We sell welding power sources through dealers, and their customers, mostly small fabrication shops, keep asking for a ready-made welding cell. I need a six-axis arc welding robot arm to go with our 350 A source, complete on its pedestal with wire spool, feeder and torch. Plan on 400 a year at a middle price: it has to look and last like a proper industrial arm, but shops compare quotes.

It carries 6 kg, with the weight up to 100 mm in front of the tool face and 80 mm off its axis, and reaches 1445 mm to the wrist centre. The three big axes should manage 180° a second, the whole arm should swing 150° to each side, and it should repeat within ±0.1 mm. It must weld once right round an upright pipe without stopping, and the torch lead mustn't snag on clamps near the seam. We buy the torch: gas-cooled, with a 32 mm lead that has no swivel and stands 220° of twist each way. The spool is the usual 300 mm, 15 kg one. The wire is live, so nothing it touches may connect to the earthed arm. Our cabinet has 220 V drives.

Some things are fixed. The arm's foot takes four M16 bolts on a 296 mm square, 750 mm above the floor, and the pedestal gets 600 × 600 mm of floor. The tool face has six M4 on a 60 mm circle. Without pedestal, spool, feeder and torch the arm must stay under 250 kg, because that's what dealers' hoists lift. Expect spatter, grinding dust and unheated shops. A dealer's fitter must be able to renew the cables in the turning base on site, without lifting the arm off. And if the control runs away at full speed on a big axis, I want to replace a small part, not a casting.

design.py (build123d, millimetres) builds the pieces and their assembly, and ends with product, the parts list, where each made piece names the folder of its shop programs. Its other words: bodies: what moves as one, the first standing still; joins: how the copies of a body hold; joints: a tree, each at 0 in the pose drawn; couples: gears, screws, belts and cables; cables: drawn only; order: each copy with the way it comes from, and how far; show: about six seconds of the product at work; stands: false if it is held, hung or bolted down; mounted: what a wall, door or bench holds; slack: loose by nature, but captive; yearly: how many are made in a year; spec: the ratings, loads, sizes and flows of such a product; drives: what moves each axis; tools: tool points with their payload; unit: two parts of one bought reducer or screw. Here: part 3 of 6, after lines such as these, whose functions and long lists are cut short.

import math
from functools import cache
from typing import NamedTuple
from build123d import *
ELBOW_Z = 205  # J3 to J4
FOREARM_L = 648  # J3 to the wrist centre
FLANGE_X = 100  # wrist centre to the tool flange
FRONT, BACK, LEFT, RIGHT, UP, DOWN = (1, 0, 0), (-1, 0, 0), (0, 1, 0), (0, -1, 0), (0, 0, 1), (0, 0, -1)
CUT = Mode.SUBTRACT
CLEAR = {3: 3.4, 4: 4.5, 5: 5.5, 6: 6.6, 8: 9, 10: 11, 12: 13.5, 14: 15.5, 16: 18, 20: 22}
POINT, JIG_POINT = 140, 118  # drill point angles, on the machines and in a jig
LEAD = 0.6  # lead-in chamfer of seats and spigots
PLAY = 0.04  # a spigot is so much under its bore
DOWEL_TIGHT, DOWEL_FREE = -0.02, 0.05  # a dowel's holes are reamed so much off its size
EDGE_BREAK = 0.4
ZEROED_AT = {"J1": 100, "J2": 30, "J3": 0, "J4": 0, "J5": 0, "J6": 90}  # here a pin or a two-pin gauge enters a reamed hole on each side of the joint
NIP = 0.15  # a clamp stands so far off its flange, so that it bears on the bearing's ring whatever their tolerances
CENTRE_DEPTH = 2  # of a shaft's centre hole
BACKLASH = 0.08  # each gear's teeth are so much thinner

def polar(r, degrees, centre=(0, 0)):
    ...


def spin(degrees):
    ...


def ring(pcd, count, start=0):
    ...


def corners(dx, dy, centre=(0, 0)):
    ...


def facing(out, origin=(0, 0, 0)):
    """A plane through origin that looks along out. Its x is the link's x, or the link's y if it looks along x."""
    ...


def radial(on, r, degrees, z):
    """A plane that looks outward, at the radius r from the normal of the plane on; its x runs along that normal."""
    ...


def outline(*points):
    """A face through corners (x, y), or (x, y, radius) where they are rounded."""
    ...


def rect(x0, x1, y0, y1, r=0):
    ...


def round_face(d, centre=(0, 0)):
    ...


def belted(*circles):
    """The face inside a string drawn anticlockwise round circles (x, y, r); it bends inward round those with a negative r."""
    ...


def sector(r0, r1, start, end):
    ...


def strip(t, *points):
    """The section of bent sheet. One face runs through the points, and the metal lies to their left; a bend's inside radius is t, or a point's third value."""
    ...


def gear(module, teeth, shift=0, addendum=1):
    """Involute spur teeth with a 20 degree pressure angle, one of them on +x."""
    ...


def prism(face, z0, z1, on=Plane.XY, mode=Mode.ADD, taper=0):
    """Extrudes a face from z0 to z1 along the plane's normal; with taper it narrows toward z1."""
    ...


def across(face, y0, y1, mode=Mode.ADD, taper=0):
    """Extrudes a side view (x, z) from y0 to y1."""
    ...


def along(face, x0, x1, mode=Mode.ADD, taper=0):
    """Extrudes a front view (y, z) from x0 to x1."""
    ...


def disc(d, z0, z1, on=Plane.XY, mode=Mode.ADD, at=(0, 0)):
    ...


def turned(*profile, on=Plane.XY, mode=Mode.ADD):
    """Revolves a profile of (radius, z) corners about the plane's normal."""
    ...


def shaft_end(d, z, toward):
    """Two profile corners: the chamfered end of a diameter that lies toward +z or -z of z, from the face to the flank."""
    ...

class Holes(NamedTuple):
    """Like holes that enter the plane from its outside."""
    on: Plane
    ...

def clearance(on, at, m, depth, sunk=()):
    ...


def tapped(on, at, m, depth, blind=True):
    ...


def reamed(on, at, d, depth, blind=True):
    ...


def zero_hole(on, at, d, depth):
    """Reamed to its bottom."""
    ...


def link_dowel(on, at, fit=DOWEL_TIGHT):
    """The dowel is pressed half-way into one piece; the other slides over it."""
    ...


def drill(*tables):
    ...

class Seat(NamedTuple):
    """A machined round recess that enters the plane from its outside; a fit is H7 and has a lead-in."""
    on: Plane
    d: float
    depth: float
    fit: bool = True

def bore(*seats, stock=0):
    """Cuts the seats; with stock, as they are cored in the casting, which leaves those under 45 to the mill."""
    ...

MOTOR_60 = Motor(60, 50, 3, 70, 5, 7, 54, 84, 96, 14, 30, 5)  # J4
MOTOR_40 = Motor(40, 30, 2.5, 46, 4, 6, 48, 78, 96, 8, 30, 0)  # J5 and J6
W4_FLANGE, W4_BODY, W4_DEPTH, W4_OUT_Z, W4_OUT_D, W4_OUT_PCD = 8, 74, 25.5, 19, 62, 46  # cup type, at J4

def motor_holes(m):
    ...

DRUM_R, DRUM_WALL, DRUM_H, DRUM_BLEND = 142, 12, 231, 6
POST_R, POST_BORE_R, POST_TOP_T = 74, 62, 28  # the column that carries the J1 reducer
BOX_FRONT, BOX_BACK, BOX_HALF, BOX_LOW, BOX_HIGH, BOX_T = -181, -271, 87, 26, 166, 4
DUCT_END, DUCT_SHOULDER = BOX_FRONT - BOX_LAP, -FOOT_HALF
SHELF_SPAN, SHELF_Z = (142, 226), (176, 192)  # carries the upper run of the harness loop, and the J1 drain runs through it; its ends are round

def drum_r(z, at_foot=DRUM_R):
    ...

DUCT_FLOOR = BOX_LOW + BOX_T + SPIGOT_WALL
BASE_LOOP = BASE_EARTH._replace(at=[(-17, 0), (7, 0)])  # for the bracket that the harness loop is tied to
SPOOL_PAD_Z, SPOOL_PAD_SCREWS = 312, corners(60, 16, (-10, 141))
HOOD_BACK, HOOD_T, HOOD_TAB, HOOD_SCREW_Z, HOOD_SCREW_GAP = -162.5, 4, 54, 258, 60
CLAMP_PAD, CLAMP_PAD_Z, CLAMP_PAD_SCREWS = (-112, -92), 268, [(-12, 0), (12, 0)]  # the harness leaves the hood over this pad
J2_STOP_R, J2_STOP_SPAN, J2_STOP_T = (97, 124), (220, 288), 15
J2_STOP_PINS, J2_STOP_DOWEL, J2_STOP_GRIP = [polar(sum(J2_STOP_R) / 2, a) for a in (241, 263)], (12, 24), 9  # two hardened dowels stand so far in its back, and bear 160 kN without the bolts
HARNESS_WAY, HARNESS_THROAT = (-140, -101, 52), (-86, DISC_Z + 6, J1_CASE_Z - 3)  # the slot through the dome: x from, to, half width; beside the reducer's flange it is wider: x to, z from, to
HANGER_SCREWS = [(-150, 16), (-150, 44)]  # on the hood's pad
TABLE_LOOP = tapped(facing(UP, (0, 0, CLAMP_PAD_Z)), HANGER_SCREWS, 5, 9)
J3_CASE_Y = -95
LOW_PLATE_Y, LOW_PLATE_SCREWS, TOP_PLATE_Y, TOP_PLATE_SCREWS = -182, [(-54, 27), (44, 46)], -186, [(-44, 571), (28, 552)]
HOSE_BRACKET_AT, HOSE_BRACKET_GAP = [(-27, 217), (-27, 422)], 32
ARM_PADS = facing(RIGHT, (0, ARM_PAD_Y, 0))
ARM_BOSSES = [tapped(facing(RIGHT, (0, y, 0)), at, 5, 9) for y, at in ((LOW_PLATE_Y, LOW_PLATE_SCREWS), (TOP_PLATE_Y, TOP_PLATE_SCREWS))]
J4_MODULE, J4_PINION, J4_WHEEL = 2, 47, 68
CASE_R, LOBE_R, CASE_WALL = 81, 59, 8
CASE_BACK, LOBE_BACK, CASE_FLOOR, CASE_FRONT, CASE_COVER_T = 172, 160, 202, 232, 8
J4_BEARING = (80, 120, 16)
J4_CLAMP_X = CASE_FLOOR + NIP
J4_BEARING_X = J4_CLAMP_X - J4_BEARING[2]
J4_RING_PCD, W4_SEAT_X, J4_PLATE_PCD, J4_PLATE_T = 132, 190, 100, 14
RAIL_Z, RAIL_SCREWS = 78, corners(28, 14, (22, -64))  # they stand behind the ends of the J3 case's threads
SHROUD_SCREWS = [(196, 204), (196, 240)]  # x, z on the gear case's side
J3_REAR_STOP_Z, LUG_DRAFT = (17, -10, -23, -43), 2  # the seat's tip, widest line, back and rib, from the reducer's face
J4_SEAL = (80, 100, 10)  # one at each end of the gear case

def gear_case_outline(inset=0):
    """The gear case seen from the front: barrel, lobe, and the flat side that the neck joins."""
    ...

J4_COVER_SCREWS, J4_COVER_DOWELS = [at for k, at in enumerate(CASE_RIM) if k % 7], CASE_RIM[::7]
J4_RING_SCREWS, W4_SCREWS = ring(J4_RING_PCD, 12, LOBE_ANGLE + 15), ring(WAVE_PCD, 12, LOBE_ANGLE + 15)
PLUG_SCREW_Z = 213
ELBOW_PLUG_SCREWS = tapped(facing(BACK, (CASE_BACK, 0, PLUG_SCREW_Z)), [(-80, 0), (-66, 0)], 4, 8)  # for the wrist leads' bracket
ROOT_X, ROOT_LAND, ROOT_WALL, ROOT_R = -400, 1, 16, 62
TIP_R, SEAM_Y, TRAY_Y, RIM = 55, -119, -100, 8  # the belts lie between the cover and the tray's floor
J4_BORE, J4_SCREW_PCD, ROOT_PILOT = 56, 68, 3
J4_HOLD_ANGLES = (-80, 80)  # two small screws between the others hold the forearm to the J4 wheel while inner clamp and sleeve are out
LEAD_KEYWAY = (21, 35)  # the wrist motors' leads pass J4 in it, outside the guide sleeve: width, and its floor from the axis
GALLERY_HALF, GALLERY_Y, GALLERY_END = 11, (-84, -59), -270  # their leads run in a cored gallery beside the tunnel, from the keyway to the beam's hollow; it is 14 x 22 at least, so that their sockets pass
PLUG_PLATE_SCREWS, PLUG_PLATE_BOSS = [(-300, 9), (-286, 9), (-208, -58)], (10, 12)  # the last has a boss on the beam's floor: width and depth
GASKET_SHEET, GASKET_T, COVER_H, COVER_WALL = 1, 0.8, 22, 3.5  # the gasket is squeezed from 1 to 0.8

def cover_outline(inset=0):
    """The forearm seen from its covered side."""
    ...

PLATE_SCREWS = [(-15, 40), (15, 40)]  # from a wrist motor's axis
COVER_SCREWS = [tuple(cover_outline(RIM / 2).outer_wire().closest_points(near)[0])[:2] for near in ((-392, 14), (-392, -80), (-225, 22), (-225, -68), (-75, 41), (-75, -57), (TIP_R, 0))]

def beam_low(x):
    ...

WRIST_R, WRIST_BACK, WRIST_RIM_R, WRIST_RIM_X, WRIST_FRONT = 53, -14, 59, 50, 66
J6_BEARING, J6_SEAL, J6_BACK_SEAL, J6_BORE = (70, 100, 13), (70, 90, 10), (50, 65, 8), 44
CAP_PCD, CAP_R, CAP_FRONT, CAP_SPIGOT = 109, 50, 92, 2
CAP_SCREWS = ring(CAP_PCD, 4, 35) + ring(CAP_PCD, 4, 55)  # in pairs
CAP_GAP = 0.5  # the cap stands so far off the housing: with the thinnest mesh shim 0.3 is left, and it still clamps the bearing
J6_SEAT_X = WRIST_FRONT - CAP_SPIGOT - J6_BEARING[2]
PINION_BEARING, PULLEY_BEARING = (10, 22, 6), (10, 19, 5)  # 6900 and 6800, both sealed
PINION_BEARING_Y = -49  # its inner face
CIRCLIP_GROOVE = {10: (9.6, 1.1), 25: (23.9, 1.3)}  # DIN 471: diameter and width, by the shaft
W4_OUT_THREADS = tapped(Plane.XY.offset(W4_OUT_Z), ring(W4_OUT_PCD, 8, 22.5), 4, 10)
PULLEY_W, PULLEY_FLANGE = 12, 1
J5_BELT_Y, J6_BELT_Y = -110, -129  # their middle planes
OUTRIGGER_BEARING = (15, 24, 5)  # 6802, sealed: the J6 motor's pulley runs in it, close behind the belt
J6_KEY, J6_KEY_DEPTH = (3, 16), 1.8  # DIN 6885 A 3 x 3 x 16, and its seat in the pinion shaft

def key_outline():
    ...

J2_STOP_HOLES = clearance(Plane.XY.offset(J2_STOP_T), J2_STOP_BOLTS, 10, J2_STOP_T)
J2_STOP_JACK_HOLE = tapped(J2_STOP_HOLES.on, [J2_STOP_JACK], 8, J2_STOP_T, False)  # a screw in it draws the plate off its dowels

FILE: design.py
J2_STOP_PIN_HOLES = reamed(facing(DOWN), [(x, -y) for x, y in J2_STOP_PINS], J2_STOP_DOWEL[0] + DOWEL_FREE, J2_STOP_GRIP + 0.5)._replace(through=J2_STOP_GRIP + 0.5, point=JIG_POINT)


def make_j2_stop():
    with BuildPart() as stop:
        with BuildSketch() as arc:
            add(sector(*J2_STOP_R, *J2_STOP_SPAN))
            fillet(arc.vertices(), 3)
        extrude(amount=J2_STOP_T)
        drill(J2_STOP_HOLES, J2_STOP_JACK_HOLE, J2_STOP_PIN_HOLES)
    return stop.part


HOOD_FRONT, HOOD_HALF, HOOD_LOW, HOOD_HIGH, HOOD_NOTCH = -80, 66, 314, 455, (-100, 375)
HOOD_HOLES = clearance(facing(BACK, (HOOD_BACK, 0, HOOD_SCREW_Z)), [(-HOOD_SCREW_GAP / 2, 0), (HOOD_SCREW_GAP / 2, 0)], 5, HOOD_T)


def make_hood():
    with BuildPart() as hood:
        prism(strip(HOOD_T, (HOOD_FRONT, HOOD_HALF), (HOOD_BACK, HOOD_HALF), (HOOD_BACK, -HOOD_HALF), (HOOD_FRONT, -HOOD_HALF)), HOOD_LOW, HOOD_HIGH)
        across(outline((HOOD_NOTCH[0], HOOD_LOW - 1), (0, HOOD_LOW - 1), (0, HOOD_NOTCH[1]), (*HOOD_NOTCH, 12)), -HOOD_HALF, HOOD_HALF, CUT)
        along(outline((-HOOD_TAB, HOOD_SCREW_Z - 13, 4), (HOOD_TAB, HOOD_SCREW_Z - 13, 4), (HOOD_TAB, HOOD_LOW), (-HOOD_TAB, HOOD_LOW)), HOOD_BACK, HOOD_BACK + HOOD_T)
        drill(HOOD_HOLES)
    return hood.part


BRACKET_T = 3
TIE_HOLES = clearance(Plane.XY.offset(BRACKET_T), CLAMP_PAD_SCREWS, 5, BRACKET_T)
HARNESS_D, HOSE_D, WELD_CABLE_D, CONTROL_D, NOTCH = 32, 28, 11, 7, 4
GAS_D, GAS_BORE, PUSH_IN = 6, 4, 15  # the gas tube is calibrated polyurethane, and goes so far into a push-in fitting at each end
TIE_X, HOOD_TIE_Y = (-26, 18), -14
TONGUE_BEND, TONGUE_L, TONGUE_SLOPE = -13, 30, 20  # it leads them down, under the lower arm's full swing back
TIE_TONGUE = Plane((0, TONGUE_BEND, BRACKET_T), FRONT, (0, *polar(1, 90 + TONGUE_SLOPE))).offset(-BRACKET_T)


def tied_to(x0, x1, y, *cables, t=BRACKET_T):
    """What a tie goes round: the strip of sheet from x0 to x1 whose underside is at y, and the cables (x, diameter) on it."""
    return [(x0 + 0.1, y + 0.1, 0.15), (x1 - 0.1, y + 0.1, 0.15), *((x, y + t + d / 2, d / 2) for x, d in cables)]


def notches(xs, y, z, on=Plane.XY):
    for x in xs:
        prism(rect(x - NOTCH, x + NOTCH, y - 3, y + 3, 0.5), z, z + BRACKET_T, on, CUT)


HOOD_BUNDLE = tied_to(TIE_X[0] + NOTCH, TIE_X[1] - NOTCH, 0, (3, HARNESS_D + 2), (-27.5, HOSE_D + 2))


def make_tie_bracket():
    """Harness and hose are tied to it where they leave the hood."""
    with BuildPart() as bracket:
        along(strip(BRACKET_T, (7, BRACKET_T), (TONGUE_BEND, BRACKET_T), polar(-TONGUE_L, TONGUE_SLOPE, (TONGUE_BEND, BRACKET_T))), *TIE_X)
        notches(TIE_X, HOOD_TIE_Y, 0, TIE_TONGUE)
        drill(TIE_HOLES)
    return bracket.part


def station(at, heading, slope=0):
    """A section of the J1 loop: z runs along its cables, x outward and y toward the inside of its U."""
    run, rise = polar(1, slope)
    return Plane(at, polar(1, heading + 90), (*polar(run, heading), rise))


LOOP = {"J1 power": (-11.5, -10.2, 10), "arm power": (-0.5, -11, 12), "welding 1": (11, -11, WELD_CABLE_D), "J2 power": (-11.5, 0, 10), "arm encoders": (-0.5, 0, 10), "welding 2": (11, 0, WELD_CABLE_D),
        "J1 encoder": (-12.5, 8.6, 7), "J2 encoder": (-5.5, 7.2, 7), "gas": (4.5, 7, GAS_D), "control": (12, 9, CONTROL_D)}
LOOP_R, LOOP_Z, LOOP_TURN = 103, (40, 220), 36  # its U starts at that angle when J1 is at zero and goes half of J1's way, which leaves it 25 from the shelf
LOOP_SIDE, LOOP_HALF, LOOP_TONGUE = 17, 17, 8  # from the section's middle to the sheet that it is tied to; that sheet's half width, and its end beyond the tie
LOOP_RIM = [(x, y, d / 2) for x, y, d in (LOOP[name] for name in ("J2 power", "J1 power", "welding 1", "welding 2", "control", "J1 encoder"))]
LOOP_BUNDLE = [*LOOP_RIM[:2], *tied_to(NOTCH - LOOP_HALF, LOOP_HALF - NOTCH, -LOOP_SIDE - BRACKET_T), *LOOP_RIM[2:]]
LOOP_ARM_Z, HANGER_SLOPE = DUCT_FLOOR + BRACKET_T, 40
LOOP_ENDS = station((-128, 18, LOOP_ARM_Z + BRACKET_T + LOOP_SIDE), 42), station((-120, -4, 264), 90, 180 - HANGER_SLOPE)  # in the duct's mouth, and in the dome's slot
LOOP_TONGUES = [Plane(end.location * Rot(-90, 0, 0)).offset(-LOOP_SIDE - BRACKET_T) for end in LOOP_ENDS]  # their y runs back along the cables
LOOP_HOLES = [clearance(BASE_LOOP.on.offset(BRACKET_T), BASE_LOOP.at, 4, BRACKET_T), clearance(TABLE_LOOP.on.offset(BRACKET_T), HANGER_SCREWS, 5, BRACKET_T)]
LINER_T, LINER_SPAN, LINER_Z = 0.5, (-129, 138), (34, DRUM_H - 3)  # slippery tape where the loop rolls


def make_loop_bracket():
    """The loop is tied to it outside, and it is then pushed into the duct and screwed to the duct's end."""
    foot, ys = DUCT_END - BRACKET_T, (BASE_LOOP.at[0][0] - 7, BASE_LOOP.at[1][0] + 7)
    with BuildPart() as bracket:
        across(strip(BRACKET_T, (-146, LOOP_ARM_Z + BRACKET_T), (foot, LOOP_ARM_Z + BRACKET_T), (foot, BOX_LOW + BOX_T + 0.5)), *ys)
        prism(rect(-LOOP_HALF, LOOP_HALF, -LOOP_TONGUE, 41, 2), 0, BRACKET_T, LOOP_TONGUES[0])
        notches((-LOOP_HALF, LOOP_HALF), 0, 0, LOOP_TONGUES[0])
        drill(LOOP_HOLES[0])
    return bracket.part


def make_loop_hanger():
    """It holds the loop's turning end from above. With the hood off it lifts out of the dome's slot, and the loop with it."""
    (x, y, z), top = LOOP_TONGUES[1].origin, CLAMP_PAD_Z + BRACKET_T
    bend, end = y + (z - top) / math.tan(math.radians(HANGER_SLOPE)), HARNESS_WAY[2] - 2
    with BuildPart() as hanger:
        along(strip(BRACKET_T, (end, top), (bend, top), polar(LOOP_TONGUE, 180 - HANGER_SLOPE, (y, z))), x - LOOP_HALF, x + LOOP_HALF)
        back, side = HOOD_BACK + HOOD_T + 1, x - LOOP_HALF - 3
        prism(outline((back, 9, 2), (side, 9, 2), (side, bend + 5), (x, bend + 5), (x, end), (back, end, 2)), CLAMP_PAD_Z, top)
        prism(outline((x + 5, end), (x + LOOP_HALF, end + 5 - LOOP_HALF), (x + LOOP_HALF, end)), CLAMP_PAD_Z, top, mode=CUT)  # for the slot's round corner
        notches((-LOOP_HALF, LOOP_HALF), 0, 0, LOOP_TONGUES[1])
        drill(LOOP_HOLES[1])
    return hanger.part


def make_drum_liner():
    wall = [(drum_r(z) - DRUM_WALL, z) for z in LINER_Z]
    with BuildPart() as liner:
        revolve(spin(LINER_SPAN[0]) * (Plane.XZ * outline(*wall, *((r - LINER_T, z) for r, z in wall[::-1]))), Axis.Z, LINER_SPAN[1] - LINER_SPAN[0])
    return liner.part


def make_shelf_liner():
    with BuildPart() as liner:
        prism(sector(POST_R + 2, drum_r(SHELF_Z[1]) - DRUM_WALL - 2, *SHELF_SPAN), SHELF_Z[1], SHELF_Z[1] + LINER_T)
    return liner.part


SPOOL_AT, SPOOL_Y, SPOOL_D, SPOOL_W, SPOOL_BORE = (5, 380), 228, 300, 103, 51.5  # a D300 spool
STAND_Y, STAND_T, STAND_X, STAND_TOP, GUARD_T = 212, 8, (-120, 50), 420, 2
CONDUIT_SLOPE, CONDUIT_ARM, CONDUIT_W, CONDUIT_T, CONDUIT_Y = 135.5, 266, 40, 8, 312
CONDUIT_ROOT = facing(RIGHT, (-94, STAND_Y - STAND_T, 360)).rotated((0, -CONDUIT_SLOPE, 0))
CONDUIT_HOLES = clearance(Plane.XY.offset(CONDUIT_T), [(-13, 0), (13, 0)], 8, CONDUIT_T)
SPOOL_AXIS = facing(LEFT, (SPOOL_AT[0], STAND_Y, SPOOL_AT[1]))
SPINDLE_SCREWS, GUARD_SCREWS = ring(56, 3, 90), [(-55, -25), (-55, 30), (33, 35)]
STAND_FOOT = clearance(facing(UP, (0, 0, SPOOL_PAD_Z + STAND_T)), SPOOL_PAD_SCREWS, 8, STAND_T)
STAND_SPINDLE = clearance(facing(RIGHT, (SPOOL_AT[0], STAND_Y - STAND_T, SPOOL_AT[1])), [(x, -y) for x, y in SPINDLE_SCREWS], 6, STAND_T)
STAND_THREADS = [tapped(CONDUIT_ROOT, CONDUIT_HOLES.at, 8, STAND_T, False), tapped(SPOOL_AXIS, GUARD_SCREWS, 5, STAND_T, False)]


def make_spool_bracket():
    with BuildPart() as bracket:
        along(strip(STAND_T, (120, SPOOL_PAD_Z), (STAND_Y, SPOOL_PAD_Z, 1.5 * STAND_T), (STAND_Y, STAND_TOP)), *STAND_X)
        across(rect(*STAND_X, SPOOL_PAD_Z - 30, STAND_TOP, 20), 0, STAND_Y, Mode.INTERSECT)
        prism(outline((STAND_X[0], 100), (-52, 100), (-52, 160), (STAND_X[0], 186)), SPOOL_PAD_Z, SPOOL_PAD_Z + STAND_T, mode=CUT)
        drill(STAND_FOOT, STAND_SPINDLE, *STAND_THREADS)
    return bracket.part


COUPLING_PLANE = facing(FRONT, (CONDUIT_ARM, 0, STAND_Y - STAND_T - CONDUIT_Y))
BUSH_D, BUSH_T, BUSH_HOLE, BUSH_BORE, BUSH_NECK_L, COUPLING_WASHER = 26, 3, 16, 12.2, CONDUIT_T / 2 - 0.2, (13, 24, 2.5)
BUSH_PROFILE = [(BUSH_BORE / 2, -BUSH_NECK_L), *shaft_end(BUSH_HOLE - 0.2, -BUSH_NECK_L, 1), (BUSH_HOLE / 2 - 0.1, 0), (BUSH_D / 2, 0), (BUSH_D / 2, BUSH_T), (BUSH_BORE / 2, BUSH_T)]

def make_conduit_arm():
    end, tip = COUPLING_PLANE.origin.X, COUPLING_PLANE.origin.Z - 20
    with BuildPart() as arm:
        across(strip(CONDUIT_T, (end, tip), (end, CONDUIT_T, 1.5 * CONDUIT_T), (-24, CONDUIT_T)), -CONDUIT_W / 2, CONDUIT_W / 2)
        drill(CONDUIT_HOLES, Holes(COUPLING_PLANE, [(0, 0)], BUSH_HOLE, CONDUIT_T))
    return arm.part


@cache
def make_conduit_bush():
    """The wire is live back to the spool: two of these, neck to neck, keep its coupling, washer and nut off the arm."""
    with BuildPart() as bush:
        turned(*BUSH_PROFILE)
    return bush.part


# ---------------------------------------------------------------- what the lower arm carries, in its frame
SADDLE_GAP, SADDLE_T, HARNESS_PLATE_T = 52, 1.5, 4
SADDLE_SCREWS = [(-SADDLE_GAP / 2, 0), (SADDLE_GAP / 2, 0)]
LOW_SADDLE = facing(RIGHT, (-3, LOW_PLATE_Y - HARNESS_PLATE_T, 70)).rotated((0, -12, 0))
TOP_SADDLE = facing(RIGHT, (-14, TOP_PLATE_Y - HARNESS_PLATE_T, 522))
PLATE_HOLES = [clearance(h.on.offset(HARNESS_PLATE_T), h.at, 5, HARNESS_PLATE_T) for h in ARM_BOSSES]
PLATE_THREADS = [tapped(on, SADDLE_SCREWS, 4, HARNESS_PLATE_T, False) for on in (LOW_SADDLE, TOP_SADDLE)]


def make_lower_harness_plate():
    with BuildPart() as plate:
        across(outline((-61, 19, 4), (52, 39, 4), (49, 54, 4), (37, 53, 3), (30, 86, 4), (-41, 72, 4), (-35, 38, 3), (-61, 34, 4)), LOW_PLATE_Y, LOW_SADDLE.origin.Y)
        drill(PLATE_HOLES[0], PLATE_THREADS[0])
    return plate.part


def make_upper_harness_plate():
    with BuildPart() as plate:
        across(outline((-48, 512, 4), (19, 512, 4), (21, 542, 3), (34, 545, 4), (34, 560, 4), (-34, 562, 3), (-37, 578, 4), (-50, 578, 4)), TOP_PLATE_Y, TOP_SADDLE.origin.Y)
        drill(PLATE_HOLES[1], PLATE_THREADS[1])
    return plate.part


@cache
def make_saddle():
    r, end = HARNESS_D / 2, SADDLE_GAP / 2 + 6
    with BuildPart() as saddle:
        across(strip(SADDLE_T, (-end, 0), (-r, 0, 0.5), (-r, 2 * r, r - 0.1), (r, 2 * r, r - 0.1), (r, 0, 0.5), (end, 0)), -7, 7)
        drill(clearance(Plane.XY.offset(SADDLE_T), SADDLE_SCREWS, 4, SADDLE_T))
    return saddle.part


HOSE_STEP, HOSE_HALF, HOSE_X, HOSE_TIE_Y = 22, 28, 19, (30, 48)
HOSE_BUNDLE = tied_to(HOSE_X - HOSE_D / 2, HOSE_HALF - NOTCH, HOSE_STEP - BRACKET_T, (HOSE_X, HOSE_D))
HOSE_HOLES = clearance(Plane.XY.offset(BRACKET_T), [(-HOSE_BRACKET_GAP / 2, 0), (HOSE_BRACKET_GAP / 2, 0)], 6, BRACKET_T)
HOSE_BRACKETS = [ARM_PADS.location * Pos(*at) for at in HOSE_BRACKET_AT]


@cache
def make_hose_bracket():
    with BuildPart() as bracket:
        along(strip(BRACKET_T, (-11, 0), (15, 0), (15, HOSE_STEP - BRACKET_T), (60, HOSE_STEP - BRACKET_T)), -HOSE_HALF, HOSE_HALF)
        for y in HOSE_TIE_Y:
            notches((-HOSE_HALF, HOSE_X - HOSE_D / 2 - NOTCH, HOSE_HALF), y, HOSE_STEP - BRACKET_T)
        drill(HOSE_HOLES)
    return bracket.part


# ---------------------------------------------------------------- J4 gearing, with z forward from the elbow's x = 0
J4_TEETH_X, J4_ROOT_X = (212, 229), FOREARM_L + ROOT_X
J4_SHOULDER, SLEEVE_BORE, SLEEVE_COLLAR, SLEEVE_BACK, SLEEVE_TIE_X = 88, 50, (59, 2), 98, 161
SLEEVE_TIGHT, SLEEVE_SEAT_L = 0.2, 30  # the sleeve is pressed into the wheel, so that it turns the leads' coil, in a cold shop too
SLEEVE_PILOT = J4_BORE - 0.1  # its land behind the collar centres the inner clamp
J4_WHEEL_ENDS = (J4_BEARING_X + NIP, J4_ROOT_X + ROOT_PILOT)
J4_WHEEL_HOLES = clearance(Plane.XY.offset(J4_WHEEL_ENDS[1]), ring(J4_SCREW_PCD, 9)[1:], 5, J4_WHEEL_ENDS[1] - J4_WHEEL_ENDS[0])  # the keyway takes the ninth's place
J4_WHEEL_DOWEL = link_dowel(J4_WHEEL_HOLES.on, (-J4_SCREW_PCD / 2, 0), DOWEL_FREE)
J4_HOLD_HOLES = clearance(facing(DOWN, (0, 0, J4_WHEEL_ENDS[0])), [polar(J4_SCREW_PCD / 2, 180 - a) for a in J4_HOLD_ANGLES], 4, J4_WHEEL_ENDS[1] - J4_WHEEL_ENDS[0], (7.5, 4.5))  # 2.25 of steel is left under the bearing
J4_PINION_X, J4_SPLIT_X, J4_PINION_HUB, J4_PINION_BORE = W4_SEAT_X + W4_OUT_Z, sum(J4_TEETH_X) / 2, 72, 14
LASH_BORE, LASH_WEB, LASH_RECESS = 25, 6, 35
LASH_GROOVE_X = J4_SPLIT_X + LASH_WEB + 0.1
# Four die springs, 25 long and 36.8 N/mm, are fitted 5 shorter: 24 N m between the pinion's halves, which is 35 N m at the wheel, over the rated 31. A tenth of run-out changes that by 2 %.
# The halves are wound 8.7 degrees, which is no whole tooth: unwound, their teeth stand 0.8 out of line, the lash pin doesn't enter and the lash gear covers the pinion's screw holes.
LASH_SPRING, LASH_SPRINGS, LASH_SPRING_R, LASH_PRESET, LASH_POCKET = (5, 10, 25), 4, 33, 5, (13, 5.2)
J4_PINION_TEETH, J4_LASH_TEETH, J4_PINION_TIP = (J4_TEETH_X[0], J4_SPLIT_X), (J4_SPLIT_X, J4_TEETH_X[1]), J4_MODULE * (J4_PINION + 2) / 2
J4_PINION_HOLES = clearance(Plane.XY.offset(J4_SPLIT_X), W4_OUT_THREADS.at, 4, J4_SPLIT_X - J4_PINION_X, (8, 4.5))
LASH_PIN_FREE, LASH_ACCESS = 0.6, 7.5  # the lash pin keeps the halves wound, and stands free in the lash gear once the wheel is in mesh
SPRING_PIN_D = 4  # nominal diameter: that of the drilled hole
SPRING_PIN_L = 16  # length
SPRING_PIN_WALL = 0.8  # wall thickness
SPRING_PIN_CHAMFER = 0.75  # length of the tapered ends
SPRING_PIN_SLOT = 0.48  # slot width, fitted
LASH_HOLES = ring(70, 4, 45)  # the lash pin stands in the first, a drift goes into the third, and a pin wrench into the other two
J4_PINION_PINS = Holes(J4_PINION_HOLES.on, LASH_HOLES[::2], SPRING_PIN_D, SPRING_PIN_L / 2, blind=True)
J4_LASH_HOLES = [Holes(facing(DOWN, (0, 0, J4_SPLIT_X)), [(x, -y) for x, y in places], d, J4_TEETH_X[1] - J4_SPLIT_X)
                 for places, d in ((LASH_HOLES[:1], SPRING_PIN_D + LASH_PIN_FREE), (LASH_HOLES[1:], SPRING_PIN_D), (J4_PINION_HOLES.at, LASH_ACCESS))]


def j4_wheel_profile():
    (back, front), (t0, t1), tip = J4_WHEEL_ENDS, J4_TEETH_X, J4_MODULE * (J4_WHEEL + 2) / 2
    r, recess, floor = J4_BEARING[0] / 2, SLEEVE_COLLAR[0] / 2 + 0.1, back + SLEEVE_COLLAR[1]
    return [(J4_BORE / 2, floor + LEAD), (J4_BORE / 2 + LEAD, floor), (recess, floor), (recess, back), *shaft_end(2 * r, back, 1), (r, J4_CLAMP_X), (J4_SHOULDER / 2, J4_CLAMP_X), (J4_SHOULDER / 2, t0), (tip, t0), (tip, t1),
            (r - PLAY / 2, t1), *shaft_end(2 * r - PLAY, front, -1)[::-1], (J4_BORE / 2, front)]


def lead_keyway(z0, z1):
    prism(rect(0, LEAD_KEYWAY[1], -LEAD_KEYWAY[0] / 2, LEAD_KEYWAY[0] / 2), z0, z1, mode=CUT)


def make_j4_wheel():
    with BuildPart() as wheel:
        prism(gear(J4_MODULE, J4_WHEEL), *J4_TEETH_X)
        disc(J4_SHOULDER + 10, *J4_WHEEL_ENDS)
        turned(*((r + 1 if r > J4_SHOULDER / 2 else r, z) for r, z in j4_wheel_profile()), mode=Mode.INTERSECT)
        lead_keyway(*J4_WHEEL_ENDS)
        drill(J4_WHEEL_HOLES, J4_WHEEL_DOWEL, J4_HOLD_HOLES)
    return wheel.part


def spring_pockets(side):
    """Each spring lies half in the pinion (+1) and half in the lash gear (-1), and bears on one at each end."""
    (width, _), half, shift = LASH_POCKET, LASH_SPRING[2] / 2, side * LASH_PRESET / 2
    return [spin(360 * k / LASH_SPRINGS) * rect(LASH_SPRING_R - width / 2, LASH_SPRING_R + width / 2, shift - half, shift + half, 1.5) for k in range(LASH_SPRINGS)]


def j4_pinion_profile():
    (t0, t1), seat, r, journal, (groove, width), end = J4_PINION_TEETH, J4_PINION_X, J4_PINION_BORE / 2, LASH_BORE - PLAY, CIRCLIP_GROOVE[LASH_BORE], J4_TEETH_X[1] + 1
    return [(r, seat), (W4_OUT_D / 2, seat), (W4_OUT_D / 2, seat - 3 + LEAD), (W4_OUT_D / 2 + LEAD, seat - 3), (J4_PINION_HUB / 2, seat - 3), (J4_PINION_HUB / 2, t0), (J4_PINION_TIP, t0), (J4_PINION_TIP, t1),
            (journal / 2, t1), (journal / 2, LASH_GROOVE_X), (groove / 2, LASH_GROOVE_X), (groove / 2, LASH_GROOVE_X + width), (journal / 2, LASH_GROOVE_X + width), *shaft_end(journal, end, -1)[::-1],
            (r + LEAD, end), (r, end - LEAD)]


def make_j4_pinion():
    with BuildPart() as pinion:
        prism(gear(J4_MODULE, J4_PINION), *J4_PINION_TEETH)
        disc(J4_PINION_HUB + 2, J4_PINION_X - 3, CASE_FRONT)
        turned(*((r + 1 if r > J4_PINION_HUB / 2 else r, z) for r, z in j4_pinion_profile()), mode=Mode.INTERSECT)
        for pocket in spring_pockets(1):
            prism(pocket, J4_SPLIT_X, J4_SPLIT_X - LASH_POCKET[1], mode=CUT)
        drill(J4_PINION_HOLES, J4_PINION_PINS)
    return pinion.part


def j4_lash_profile():
    (t0, t1), r, web = J4_LASH_TEETH, LASH_BORE / 2, J4_SPLIT_X + LASH_WEB
    return [(r, t0 + LEAD), (r + LEAD, t0), (J4_PINION_TIP, t0), (J4_PINION_TIP, t1), (LASH_RECESS / 2, t1), (LASH_RECESS / 2, web), (r, web)]


def make_j4_lash_gear():
    """The pinion's second half. It turns freely on the first behind a circlip, and the springs keep the two on opposite flanks of the wheel."""
    with BuildPart() as half:
        prism(gear(J4_MODULE, J4_PINION), *J4_LASH_TEETH)
        turned(*((r + 1 if r > J4_PINION_HUB / 2 else r, z) for r, z in j4_lash_profile()), mode=Mode.INTERSECT)
        for pocket in spring_pockets(-1):
            prism(pocket, J4_SPLIT_X, J4_SPLIT_X + LASH_POCKET[1], mode=CUT)
        drill(*J4_LASH_HOLES)
    return half.part


def make_spring_pin_pin():
    with BuildPart() as pin:
        with Locations((0, 0, -SPRING_PIN_L / 2)):
            Cylinder(SPRING_PIN_D / 2, SPRING_PIN_L)
            chamfer(pin.edges().filter_by(GeomType.CIRCLE), SPRING_PIN_CHAMFER, 0.5 * SPRING_PIN_WALL)
            Cylinder(SPRING_PIN_D / 2 - SPRING_PIN_WALL, SPRING_PIN_L, mode=Mode.SUBTRACT)
        with Locations((0, -SPRING_PIN_D / 2, -SPRING_PIN_L / 2)):
            Box(SPRING_PIN_SLOT, SPRING_PIN_D, SPRING_PIN_L, mode=Mode.SUBTRACT)
    return pin.part


RING_T, RING_D = J4_BEARING[2] / 2, (108, 144)  # half the bearing's width and twelve screws, as its maker asks
J4_RING_PROFILE = [(RING_D[0] / 2, 0), (RING_D[1] / 2, 0), *shaft_end(RING_D[1], RING_T, -1)[::-1], (RING_D[0] / 2 + LEAD, RING_T), (RING_D[0] / 2, RING_T - LEAD)]
J4_RING_HOLES = clearance(Plane.XY.offset(RING_T), J4_RING_SCREWS, 4, RING_T, (8, 4.5))


def make_j4_clamp_ring():
    with BuildPart() as clamp:
        turned(*J4_RING_PROFILE)
        drill(J4_RING_HOLES)
    return clamp.part


J4_INNER_ENDS = (J4_BEARING_X - 14, J4_BEARING_X)
J4_INNER_HOLES = clearance(facing(DOWN, (0, 0, J4_INNER_ENDS[0])), J4_WHEEL_HOLES.at, 5, J4_INNER_ENDS[1] - J4_INNER_ENDS[0])


def j4_inner_clamp_profile():
    (back, front), r, track = J4_INNER_ENDS, J4_BORE / 2, J4_SEAL[0] - PLAY
    return [(r, back + LEAD), (r + LEAD, back), *shaft_end(track, back, 1), (track / 2, front - 3), (J4_SHOULDER / 2, front - 3), (J4_SHOULDER / 2, front), (r, front)]


def make_j4_inner_clamp():
    """Under the forearm's screws: it holds the bearing's inner ring and the sleeve's collar, and the rear seal runs on it."""
    with BuildPart() as clamp:
        turned(*j4_inner_clamp_profile())
        lead_keyway(*J4_INNER_ENDS)
        drill(J4_INNER_HOLES)
    return clamp.part


def sleeve_profile():
    back, front, r, out = SLEEVE_BACK, J4_ROOT_X + ROOT_WALL, SLEEVE_BORE / 2, J4_BORE - 0.2
    collar, step, seat = SLEEVE_COLLAR[0] / 2, J4_BEARING_X + SLEEVE_COLLAR[1], (J4_BORE + SLEEVE_TIGHT) / 2
    return [(r, back + 1.5), (r + 1.5, back), *shaft_end(out, back, 1), (out / 2, J4_INNER_ENDS[0] - 1), *((SLEEVE_PILOT / 2, z) for z in J4_INNER_ENDS),
            (collar, J4_BEARING_X), (collar, step), (seat, step), (seat, step + SLEEVE_SEAT_L), (out / 2, step + SLEEVE_SEAT_L + 1), *shaft_end(out, front, -1)[::-1], (r + 1.5, front), (r, front - 1.5)]


def make_guide_sleeve():
    """The torch lead has its bore to itself. The wrist's leads lie round its tail in a loose coil that takes up J4's turn, are tied to it, and pass outside it through the keyway."""
    with BuildPart() as sleeve:
        turned(*sleeve_profile())
    return sleeve.part


LEAD_D = 5
SLEEVE_BUNDLE = [*((*polar((J4_BORE + LEAD_D) / 2 - 0.1, 270 + 9.6 * k), LEAD_D / 2) for k in (-1.5, -0.5, 0.5, 1.5)), (0, 0, J4_BORE / 2 - 0.1)]
J4_PLATE_THREADS = tapped(facing(DOWN), motor_holes(MOTOR_60), 5, 10)
J4_PLATE_HOLES = clearance(facing(DOWN), ring(J4_PLATE_PCD, 8, 22.5), 4, J4_PLATE_T)


def j4_plate_profile():
    r, top = MOTOR_60.pilot / 2, J4_PLATE_T + 4
    return [(r, LEAD), (r + LEAD, 0), *shaft_end(2 * LOBE_R - 4, 0, 1), (LOBE_R - 2, J4_PLATE_T), ((W4_BODY - PLAY) / 2, J4_PLATE_T), *shaft_end(W4_BODY - PLAY, top, -1)[::-1], (r, top)]


def make_j4_motor_plate():
    with BuildPart() as plate:
        turned(*j4_plate_profile())
        drill(J4_PLATE_THREADS, J4_PLATE_HOLES)
    return plate.part


COVER_BOSS_D, COVER_BOSS_H = 116, 15
J4_COVER_SEATS = [Seat(facing(UP, (0, ELBOW_Z, COVER_BOSS_H)), J4_SEAL[1], J4_SEAL[2] + 0.5), Seat(facing(UP, (0, ELBOW_Z, COVER_BOSS_H - J4_SEAL[2] - 0.5)), 86, COVER_BOSS_H - J4_SEAL[2] - 0.5, False)]
J4_COVER_HOLES = [clearance(Plane.XY.offset(CASE_COVER_T), J4_COVER_SCREWS, 4, CASE_COVER_T), reamed(Plane.XY.offset(CASE_COVER_T), J4_COVER_DOWELS, 4 + DOWEL_FREE, CASE_COVER_T, False)]


def make_j4_cover():
    with BuildPart() as cover:
        prism(gear_case_outline(-1), 0, CASE_COVER_T)
        chamfer(cover.edges().filter_by(Plane.XY), EDGE_BREAK)
        disc(COVER_BOSS_D, CASE_COVER_T, COVER_BOSS_H, at=(0, ELBOW_Z))
        chamfer(cover.edges().group_by(Axis.Z)[-1], EDGE_BREAK)
        bore(*J4_COVER_SEATS)
        drill(*J4_COVER_HOLES)
    return cover.part


# ---------------------------------------------------------------- what the elbow carries, in its frame
SHROUD_TOP, SHROUD_R, SHROUD_X, SHROUD_BEND = 260, 52, (84, 168), 2 * BRACKET_T
TONGUE_AT, TONGUE_HALF = (116, -120, 203), 12  # the harness is tied to it
SHROUD_BUNDLE = tied_to(NOTCH - TONGUE_HALF, TONGUE_HALF - NOTCH, 0, (0, HARNESS_D))
SHROUD_HOLES = clearance(facing(RIGHT, (0, J3_CASE_Y - BRACKET_T, 0)), SHROUD_SCREWS, 5, BRACKET_T)


def make_shroud():
    y0, y1, (x0, x1) = J3_CASE_Y - BRACKET_T, SHROUD_R + BRACKET_T + 2, SHROUD_X
    with BuildPart() as shroud:
        along(strip(BRACKET_T, (y1, 164), (y1, SHROUD_TOP, SHROUD_R), (y0, SHROUD_TOP, SHROUD_BEND), (y0, 240)), x0, x1)
        across(outline((x0, 244), (136, 244, 8), (136, 196, 8), (70, 196, 4), (70, 100, 4), (104, 100, 4), (x1, 156, 4), (x1, 192, 3), (209, 192, 4), (209, 250, 4), (x1, 250), (x0, 250)), y0, J3_CASE_Y)
        across(rect(x0 - 1, 136, 220, 244), y0, J3_CASE_Y, CUT)
        x, y, z = TONGUE_AT
        along(strip(BRACKET_T, (y - 8, z), (y0, z, SHROUD_BEND), (y0, z - 12)), x - TONGUE_HALF, x + TONGUE_HALF)
        notches((x - TONGUE_HALF, x + TONGUE_HALF), y, z)
        drill(SHROUD_HOLES)
    return shroud.part


# The wrist's four leads have a connector at each end. Power and encoder differ in size, and J5 and J6 in their coding
PLUG_PLATE_T, PLUG_WINDOW, PLUG_L, PLUG_CODING = 2, ((9, 11), (8, 8)), 13, ((0,), (-2, 2))
PLUG_BRACKET_Y, PLUG_BRACKET_Z, PLUG_LEG_X, PLUG_TIE_Z = (-87, -56), 194, 98, 136
PLUG_SHELF = Plane.XY.offset(PLUG_BRACKET_Z)
PLUG_LEG = facing(FRONT, (PLUG_LEG_X, sum(PLUG_BRACKET_Y) / 2, PLUG_TIE_Z))
ELBOW_PLUGS = [[(x, y) for y in (-78.5, -64)] for x in (112, 128)]  # J5's power and encoder connector, and J6's
PLUG_BRACKET_HOLES = clearance(ELBOW_PLUG_SCREWS.on.offset(PLUG_PLATE_T), ELBOW_PLUG_SCREWS.at, 4, PLUG_PLATE_T)
PLUG_LEG_HALF = (PLUG_BRACKET_Y[1] - PLUG_BRACKET_Y[0]) / 2
PLUG_BUNDLE = tied_to(NOTCH - PLUG_LEG_HALF, PLUG_LEG_HALF - NOTCH, 0, *((k * LEAD_D, LEAD_D) for k in (1.5, -1.5)), t=PLUG_PLATE_T)


def plug_windows(on, pairs):
    for pair in pairs:
        for (x, y), (w, h) in zip(pair, PLUG_WINDOW):
            prism(rect(x - w / 2, x + w / 2, y - h / 2, y + h / 2), 0, PLUG_PLATE_T, on, CUT)


def make_plug_bracket():
    """The forearm is unplugged here, under the shroud. The leads' coil starts from a tie on its leg."""
    foot, top = CASE_BACK - PLUG_PLATE_T, PLUG_BRACKET_Z + PLUG_PLATE_T
    with BuildPart() as bracket:
        across(strip(PLUG_PLATE_T, (foot, PLUG_SCREW_Z + 8), (foot, top), (PLUG_LEG_X, top), (PLUG_LEG_X, PLUG_TIE_Z - 7)), *PLUG_BRACKET_Y)
        plug_windows(PLUG_SHELF, ELBOW_PLUGS)
        notches((-PLUG_LEG_HALF, PLUG_LEG_HALF), 0, 0, PLUG_LEG)
        drill(PLUG_BRACKET_HOLES)
    return bracket.part


@cache
def make_wrist_connector(k, which):
    """Socket and plug. The socket lies toward +z, and two latches hold it in the sheet, whose back lies on z = 0."""
    w, h = (size / 2 - 0.1 for size in PLUG_WINDOW[which])
    with BuildPart() as connector:
        prism(rect(1.6 - w, w - 1.6, -h, h), -PLUG_L, PLUG_PLATE_T)
        prism(rect(-w - 1.5, w + 1.5, -h - 1, h + 1, 0.5), PLUG_PLATE_T, PLUG_PLATE_T + 1.5)
        prism(rect(-w, w, -h, h, 0.5), PLUG_PLATE_T + 1.5, PLUG_L)
        for x in PLUG_CODING[k]:  # the ways for the plug's coding ribs
            prism(rect(x - 0.8, x + 0.8, h, h + 1), PLUG_PLATE_T + 1.5, PLUG_L)
        for side in (-1, 1):
            latch = [(w - 1.6, -11), (w - 0.8, -11), (w + 0.6, -1), (w + 0.6, 0), (w, 0), (w, PLUG_PLATE_T - 0.4), (w - 0.8, PLUG_PLATE_T - 0.4), (w - 0.8, -3), (w - 1.6, -9)]
            across(outline(*((side * x, z) for x, z in latch)), -2, 2)
    return connector.part


FEEDER_X, FEEDER_Y, FEEDER_Z = (-256, -65), (-141, 10), (116, 292)
RAIL_T, RAIL_X, RAIL_HALF, RAIL_TOP, TRAY_T, TRAY_X, TRAY_TOP = 5, (-240, 46), 65, 100, 3, (-258, -50), 106
FEEDER_MID, ROW_Z, ROW_PITCH = sum(FEEDER_Y) / 2, 93.5, 20
ROW = [-250 + k * ROW_PITCH for k in range(15)]  # the tray is set along the rail by these holes
TRAY_SCREWS = (ROW[2], ROW[8])
TRAY_PLAY = 0.5  # on each side of the rail, for the two channels' bends and coats
FEEDER_FEET = corners(160, 96, (sum(FEEDER_X) / 2 + 3, FEEDER_MID))
RAIL_FOOT = clearance(facing(UP, (0, 0, RAIL_Z + RAIL_T)), RAIL_SCREWS, 6, RAIL_T)
RAIL_WINDOW = (-62, -6, J3_CASE_Y - J3_REAR_STOP_Z[0] - 2, J3_CASE_Y - J3_REAR_STOP_Z[2] + 2)  # the rear J3 stop stands through it
RAIL_THREADS = [tapped(facing((0, side, 0), (0, FEEDER_MID + side * RAIL_HALF, ROW_Z)), [(x, 0) for x in ROW[1:]], 5, RAIL_T, False) for side in (-1, 1)]
TRAY_SIDES = [clearance(h.on.offset(TRAY_PLAY + TRAY_T), [(x, 0) for x in ROW[:10]], 5, TRAY_T) for h in RAIL_THREADS]
TRAY_FEET = Holes(facing(DOWN, (0, 0, TRAY_TOP - TRAY_T)), [(x, -y) for x, y in FEEDER_FEET], 11, TRAY_T)


def make_feeder_rail():
    y0, y1 = FEEDER_MID - RAIL_HALF, FEEDER_MID + RAIL_HALF
    with BuildPart() as rail:
        along(strip(RAIL_T, (y0, RAIL_TOP), (y0, RAIL_Z), (y1, RAIL_Z), (y1, RAIL_TOP)), *RAIL_X)
        prism(rect(*RAIL_WINDOW, 3), RAIL_Z, RAIL_Z + RAIL_T, mode=CUT)
        drill(RAIL_FOOT, *RAIL_THREADS, clearance(RAIL_FOOT.on, [(x, FEEDER_MID + dy) for x in ROW[2:11] for dy in (-40, -14, 14, 40)], 5, RAIL_T))
    return rail.part


def make_feeder_tray():
    half = RAIL_HALF + TRAY_PLAY + TRAY_T
    y0, y1, low = FEEDER_MID - half, FEEDER_MID + half, RAIL_Z + 6
    with BuildPart() as tray:
        along(strip(TRAY_T, (y1, low), (y1, TRAY_TOP), (y0, TRAY_TOP), (y0, low)), *TRAY_X)
        drill(TRAY_FEET, *TRAY_SIDES)
    return tray.part


CUP_D, CUP_BORE, CUP_FLOOR, CUP_L = 22, 18.4, 6, 17
INSULATOR_D, INSULATOR_L, INSULATOR_NECK = 28, FEEDER_Z[0] - TRAY_TOP, (TRAY_FEET.d - 0.3, TRAY_T + CUP_FLOOR - 0.3)
FEEDER_WASHER = (6.4, 18, 1.6)  # steel, on the cup's floor: at 2.5 N m the floor bears 13 MPa
CUP_PROFILE = [(TRAY_FEET.d / 2, 0), (CUP_D / 2, 0), *shaft_end(CUP_D, CUP_L, -1)[::-1], (CUP_BORE / 2 + LEAD, CUP_L), (CUP_BORE / 2, CUP_L - LEAD), (CUP_BORE / 2, CUP_FLOOR), (TRAY_FEET.d / 2, CUP_FLOOR)]
INSULATOR_PROFILE = [(CLEAR[6] / 2, -INSULATOR_NECK[1]), *shaft_end(INSULATOR_NECK[0], -INSULATOR_NECK[1], 1), (INSULATOR_NECK[0] / 2, 0), *shaft_end(INSULATOR_D, 0, 1), (INSULATOR_D / 2, INSULATOR_L),
                     (CLEAR[6] / 2, INSULATOR_L)]


@cache
def make_insulator():
    """Its neck lines the tray's hole and the cup's floor, so that no screw joins the feeder to the robot."""
    with BuildPart() as foot:
        turned(*INSULATOR_PROFILE)
    return foot.part


@cache
def make_insulating_cup():
    """The live screw's head and washer lie in it: 6 of air and 25 of open surface part them from tray and rail."""
    with BuildPart() as cup:
        turned(*CUP_PROFILE)
    return cup.part


# ---------------------------------------------------------------- inside the forearm
MOTOR_PLATE_T, SLOT_L = 4, 5
MOTOR_PLATE_THREADS = tapped(Plane.XY.offset(MOTOR_PLATE_T), motor_holes(MOTOR_40), 4, MOTOR_PLATE_T, False)
OUTRIGGER_TOP, OUTRIGGER_ROOF, OUTRIGGER_LEG = TRAY_Y - J6_BELT_Y - PULLEY_W / 2 - 1, 6, (15, 30)
OUTRIGGER_SEAT = Seat(Plane.XY.offset(OUTRIGGER_TOP), OUTRIGGER_BEARING[1] - 0.01, OUTRIGGER_BEARING[2])
OUTRIGGER_WAY = Seat(OUTRIGGER_SEAT.on, OUTRIGGER_BEARING[1] - 3, OUTRIGGER_ROOF, False)
OUTRIGGER_HOLES = clearance(OUTRIGGER_SEAT.on, [(-8, 23), (8, 23)], 4, OUTRIGGER_TOP - MOTOR_PLATE_T, (8, 6))
OUTRIGGER_THREADS = MOTOR_PLATE_THREADS._replace(at=OUTRIGGER_HOLES.at)


@cache
def make_wrist_motor_plate():
    """Slides on its slots to tension the belt."""
    with BuildPart() as plate:
        with BuildSketch():
            add([rect(-21, 21, -20.5, 40, 3), rect(-25, 25, 30, 48, 3)])
            Circle(MOTOR_40.pilot / 2 + 0.15, mode=CUT)
            with Locations(*PLATE_SCREWS):
                SlotCenterToCenter(SLOT_L, CLEAR[4], mode=CUT)
        extrude(amount=MOTOR_PLATE_T)
        drill(MOTOR_PLATE_THREADS, OUTRIGGER_THREADS)
    return plate.part


def outrigger_outline():
    return belted((0, 0, 16), *((x, OUTRIGGER_LEG[1] - 4, 4) for x in (10, -10)))


def make_j6_outrigger():
    """Takes the J6 belt's pull off the motor's shaft. Its bearing centres it on the pulley's hub before its screws are tightened."""
    with BuildPart() as bracket:
        prism(outrigger_outline(), MOTOR_PLATE_T, OUTRIGGER_TOP)
        prism(rect(-20, 20, -20, OUTRIGGER_LEG[0]), MOTOR_PLATE_T, OUTRIGGER_TOP - OUTRIGGER_ROOF, mode=CUT)
        bore(OUTRIGGER_SEAT, OUTRIGGER_WAY)
        drill(OUTRIGGER_HOLES)
    return bracket.part


GROMMET_X, GROMMET_T, GROMMET_OVER = -290, 12, 1
LEAD_HOLES = [[(y, z) for z in (5.5, -5.5)] for y in (-66, -76)]  # J5's power and encoder lead, and J6's


def make_lead_grommet():
    """Closed-cell foam, slit to take the motors' leads: it keeps spatter and dust from the belts."""
    top = GALLERY_HALF + GROMMET_OVER
    with BuildPart() as grommet:
        with BuildSketch():
            add(rect(GALLERY_Y[0] - GROMMET_OVER, GALLERY_Y[1] + GROMMET_OVER, -top, top, 1))
            for y, z in LEAD_HOLES[0] + LEAD_HOLES[1]:
                add([round_face(LEAD_D - 0.5, (y, z)), rect(y - 0.25, y + 0.25, *sorted((z, math.copysign(top, z))))], mode=CUT)
        extrude(amount=GROMMET_T)
    return grommet.part


PLUG_TAB_X, PLUG_TAB_END, PLUG_TAB_Z, GUARD_X = -236, -61, (-16, 14), (-273, -188)
PLUG_TAB = facing(BACK, (PLUG_TAB_X + PLUG_PLATE_T, 0, 0))
WRIST_PLUGS = [[(y, z) for z in (6, -8.5)] for y in (-70, -87)]  # in the order of the grommet's holes
PLUG_PLATE_HOLES = clearance(facing(RIGHT, (0, TRAY_Y - PLUG_PLATE_T, 0)), PLUG_PLATE_SCREWS, 3, PLUG_PLATE_T)


def make_plug_plate():
    """It lies between the belts and all leads. Its tab holds the wrist motors' four connectors where a hand reaches them, over the belts' upper runs."""
    (back, front), (low, high), root = GUARD_X, PLUG_TAB_Z, PLUG_TAB_X - 3 * PLUG_PLATE_T
    with BuildPart() as plate:
        across(outline((-306, 4, 1), (back, 4, 2), (back, beam_low(back) + RIM + 1, 3), (front, beam_low(front) + RIM + 1, 3), (front, low - 2, 3), (root, low - 2), (root, high), (-306, high - 0.5, 1)),
               TRAY_Y, TRAY_Y - PLUG_PLATE_T)
        prism(strip(PLUG_PLATE_T, (PLUG_TAB_X, PLUG_TAB_END), (PLUG_TAB_X, TRAY_Y), (root, TRAY_Y)), low, high)
        plug_windows(PLUG_TAB, [[(y, -z) for y, z in pair] for pair in WRIST_PLUGS])
        drill(PLUG_PLATE_HOLES)
    return plate.part


def make_belt_gasket():
    with BuildPart() as gasket:
        prism(cover_outline(0.3) - cover_outline(RIM + 2), 0, GASKET_SHEET)
        drill(clearance(Plane.XY.offset(GASKET_SHEET), COVER_SCREWS, 3, GASKET_SHEET))
    return gasket.part


# ---------------------------------------------------------------- J6: cap and adapter
J6_MODULE, J6_PINION, J6_CROWN, J6_SHIFT = 1.25, 10, 62, 0.45  # after hardening, pinion and crown wheel are lapped together and stay a pair
J6_ADDENDUM = 0.83  # the pinion's tips are shortened, which leaves them a land of 0.5
J6_SHIM = (10, 13, 1)
J6_PINION_Z, J6_SHAFT_END = (37, -PINION_BEARING_Y - J6_SHIM[2]), PULLEY_W / 2 - J6_BELT_Y  # from the J6 axis, toward the belts
J6_GROOVE_Z = PINION_BEARING[2] - PINION_BEARING_Y
J6_SEAT_D, J6_SHANK_D = PINION_BEARING[0] + 0.01, PINION_BEARING[0] - 0.01  # the locating bearing is tight on the shaft (m5); the floating one and the pulley slide on
J6_KEY_SEAT = Plane((J6_SHANK_D / 2 - J6_KEY_DEPTH, 0, J6_SHAFT_END - J6_KEY[1] / 2 - 1.5), UP, FRONT)
CROWN_R, CROWN_TOP, CROWN_ROOT, CROWN_WEB = (38, 44.5), 5.6, 8.4, (12, 18)
FLANGE_BACK, FLANGE_COLLAR, FLANGE_PCD, FLANGE_RECESS = -12, 78, 60, (50, 4)
CROWN_HOLES = clearance(facing(DOWN, (0, 0, CROWN_WEB[0])), ring(FLANGE_PCD, 6), 4, CROWN_WEB[1] - CROWN_WEB[0])
FLANGE_FACE = Plane.XY.offset(FLANGE_X)
FLANGE_HOLES = [tapped(facing(DOWN, (0, 0, CROWN_WEB[1] + NIP)), CROWN_HOLES.at, 4, 11), tapped(FLANGE_FACE, ring(FLANGE_PCD, 6), 4, 9), reamed(FLANGE_FACE, [(0, FLANGE_PCD / 2)], 4 + DOWEL_TIGHT, 6)]
FLANGE_ZERO = zero_hole(radial(Plane.XY, J6_BEARING[0] / 2, -ZEROED_AT["J6"], FLANGE_X - 4), (0, 0), 4, 5)


def j6_shaft_profile():
    seat, r, tip, (groove, width) = J6_SEAT_D / 2, J6_SHANK_D / 2, J6_MODULE * (J6_PINION / 2 + J6_ADDENDUM + J6_SHIFT), CIRCLIP_GROOVE[PINION_BEARING[0]]
    return [(0, J6_PINION_Z[0]), (tip, J6_PINION_Z[0]), (tip, J6_PINION_Z[1]), (seat, J6_PINION_Z[1]), (seat, J6_GROOVE_Z), (groove / 2, J6_GROOVE_Z), (groove / 2, J6_GROOVE_Z + width), (r, J6_GROOVE_Z + width),
            *shaft_end(2 * r, J6_SHAFT_END, -1)[::-1], (CENTRE_DEPTH * math.tan(math.radians(30)), J6_SHAFT_END), (0, J6_SHAFT_END - CENTRE_DEPTH)]

def make_j6_pinion_shaft():
    with BuildPart() as shaft:
        turned(*j6_shaft_profile())
        disc(2 * J6_SEAT_D, *J6_PINION_Z, mode=CUT)
        prism(gear(J6_MODULE, J6_PINION, J6_SHIFT, J6_ADDENDUM), *J6_PINION_Z)
        prism(key_outline(), 0, J6_KEY[0], J6_KEY_SEAT, CUT)
    return shaft.part


def crown_gap(radius, height):
    """Half the width of a gap in the crown wheel. At each radius its teeth are the rack that the pinion rolls on there."""
    rolling = radius * J6_PINION / J6_CROWN
    alpha = math.acos(J6_MODULE * J6_PINION / 2 * math.cos(math.radians(20)) / rolling)
    involute = [math.tan(a) - a for a in (math.radians(20), alpha)]
    half = rolling * ((math.pi / 2 + 2 * J6_SHIFT * math.tan(math.radians(20))) / J6_PINION + involute[0] - involute[1])
    return max(half + BACKLASH / 2 + (rolling - height) * math.tan(alpha), 0.52)  # a 1 mm cutter must pass


def crown_profile():
    inside, skirt, back = J6_BACK_SEAL[0] / 2, J6_BEARING[0] / 2 + 0.2, CROWN_WEB[0]
    return [(inside, back), (CROWN_R[0], back), (CROWN_R[0], CROWN_TOP), (CROWN_R[1], CROWN_TOP), (CROWN_R[1], CROWN_WEB[1]), (FLANGE_COLLAR / 2, CROWN_WEB[1] + 5.5), (FLANGE_COLLAR / 2, J6_SEAT_X),
            (skirt + LEAD, J6_SEAT_X), (skirt, J6_SEAT_X - LEAD), (skirt, CROWN_WEB[1]), (inside + LEAD, CROWN_WEB[1]), (inside, CROWN_WEB[1] - LEAD)]


def make_j6_crown_wheel():
    """Its skirt clamps the bearing's inner ring against the flange's collar."""
    sections, heights = [], [CROWN_TOP - 0.2 + k * (CROWN_ROOT - CROWN_TOP + 0.2) / 4 for k in range(5)]
    for r in (CROWN_R[0] - 0.2, CROWN_R[0] + 1.5, sum(CROWN_R) / 2, CROWN_R[1] - 1.5, CROWN_R[1] + 0.2):
        flank = [(crown_gap(r, z), z) for z in heights]
        sections.append(Wire.make_polygon([(r, y, z) for y, z in flank] + [(r, -y, z) for y, z in flank[::-1]]))
    gap = Solid.make_loft(sections, ruled=True)
    with BuildPart() as wheel:
        turned(*crown_profile())
        with PolarLocations(0, J6_CROWN):
            add(gap, mode=CUT)
        drill(CROWN_HOLES)
    return wheel.part


def flange_profile():
    small, large, collar, shoulder = J6_BACK_SEAL[0] - PLAY, J6_BEARING[0], J6_SEAT_X + J6_BEARING[2], FLANGE_HOLES[0].on.origin.Z
    recess, floor = FLANGE_RECESS[0] / 2, FLANGE_X - FLANGE_RECESS[1]
    return [(J6_BORE / 2, FLANGE_BACK + 1), (J6_BORE / 2 + 1, FLANGE_BACK), *shaft_end(small, FLANGE_BACK, 1), (small / 2, shoulder), *shaft_end(large, shoulder, 1), (large / 2, collar), (FLANGE_COLLAR / 2, collar),
            (FLANGE_COLLAR / 2, collar + 6), (large / 2, collar + 6), *shaft_end(large, FLANGE_X, -1)[::-1], (recess + LEAD, FLANGE_X), (recess, FLANGE_X - LEAD), (recess, floor), (J6_BORE / 2, floor)]


def make_tool_flange():
    with BuildPart() as flange:
        turned(*flange_profile())
        drill(*FLANGE_HOLES, FLANGE_ZERO)
    return flange.part


CAP_T = 6
CAP_HOLES = clearance(Plane.XY.offset(WRIST_FRONT + CAP_T), CAP_SCREWS, 3, CAP_T - CAP_GAP)


def cap_profile():
    back, seat, floor = WRIST_FRONT - CAP_SPIGOT, J6_SEAL[1] / 2, CAP_FRONT - J6_SEAL[2] - 0.5
    return [(45.5, back), *shaft_end(J6_BEARING[1] - PLAY, back, 1), ((J6_BEARING[1] - PLAY) / 2, WRIST_FRONT + CAP_GAP), (WRIST_RIM_R, WRIST_FRONT + CAP_GAP), *shaft_end(2 * WRIST_RIM_R, WRIST_FRONT + CAP_T, -1)[::-1],
            (CAP_R, WRIST_FRONT + CAP_T), (CAP_R, CAP_FRONT - 1.5), (CAP_R - 1.5, CAP_FRONT), (seat + LEAD, CAP_FRONT), (seat, CAP_FRONT - LEAD), (seat, floor), (41, floor), (41, back + 8), (45.5, back + 8)]


def make_wrist_cap():
    with BuildPart() as cap:
        turned(*cap_profile())
        drill(CAP_HOLES)
    return cap.part


ADAPTER_D, ADAPTER_END, INSULATOR_END, MOUNT_PCD, SPIGOT_L = 84, 113, 129, 70, 3
ADAPTER_FACE, TORCH_FACE = Plane.XY.offset(ADAPTER_END), Plane.XY.offset(INSULATOR_END)
ADAPTER_HOLES = [clearance(ADAPTER_FACE, FLANGE_HOLES[1].at, 4, ADAPTER_END - FLANGE_X), reamed(ADAPTER_FACE, FLANGE_HOLES[2].at, 4 + DOWEL_FREE, ADAPTER_END - FLANGE_X, False)]
INSERT = (4, 8, 8)  # threaded bushes: M4 inside, M8 outside, and their length. They stand flush, so that the torch's screws draw them against its foot and not out of the laminate
LIMITER, LIMITER_HEAD = (8, 5), (11, 1)  # steel sleeves carry the adapter screws' pull down to the adapter, and their heads hold the laminate
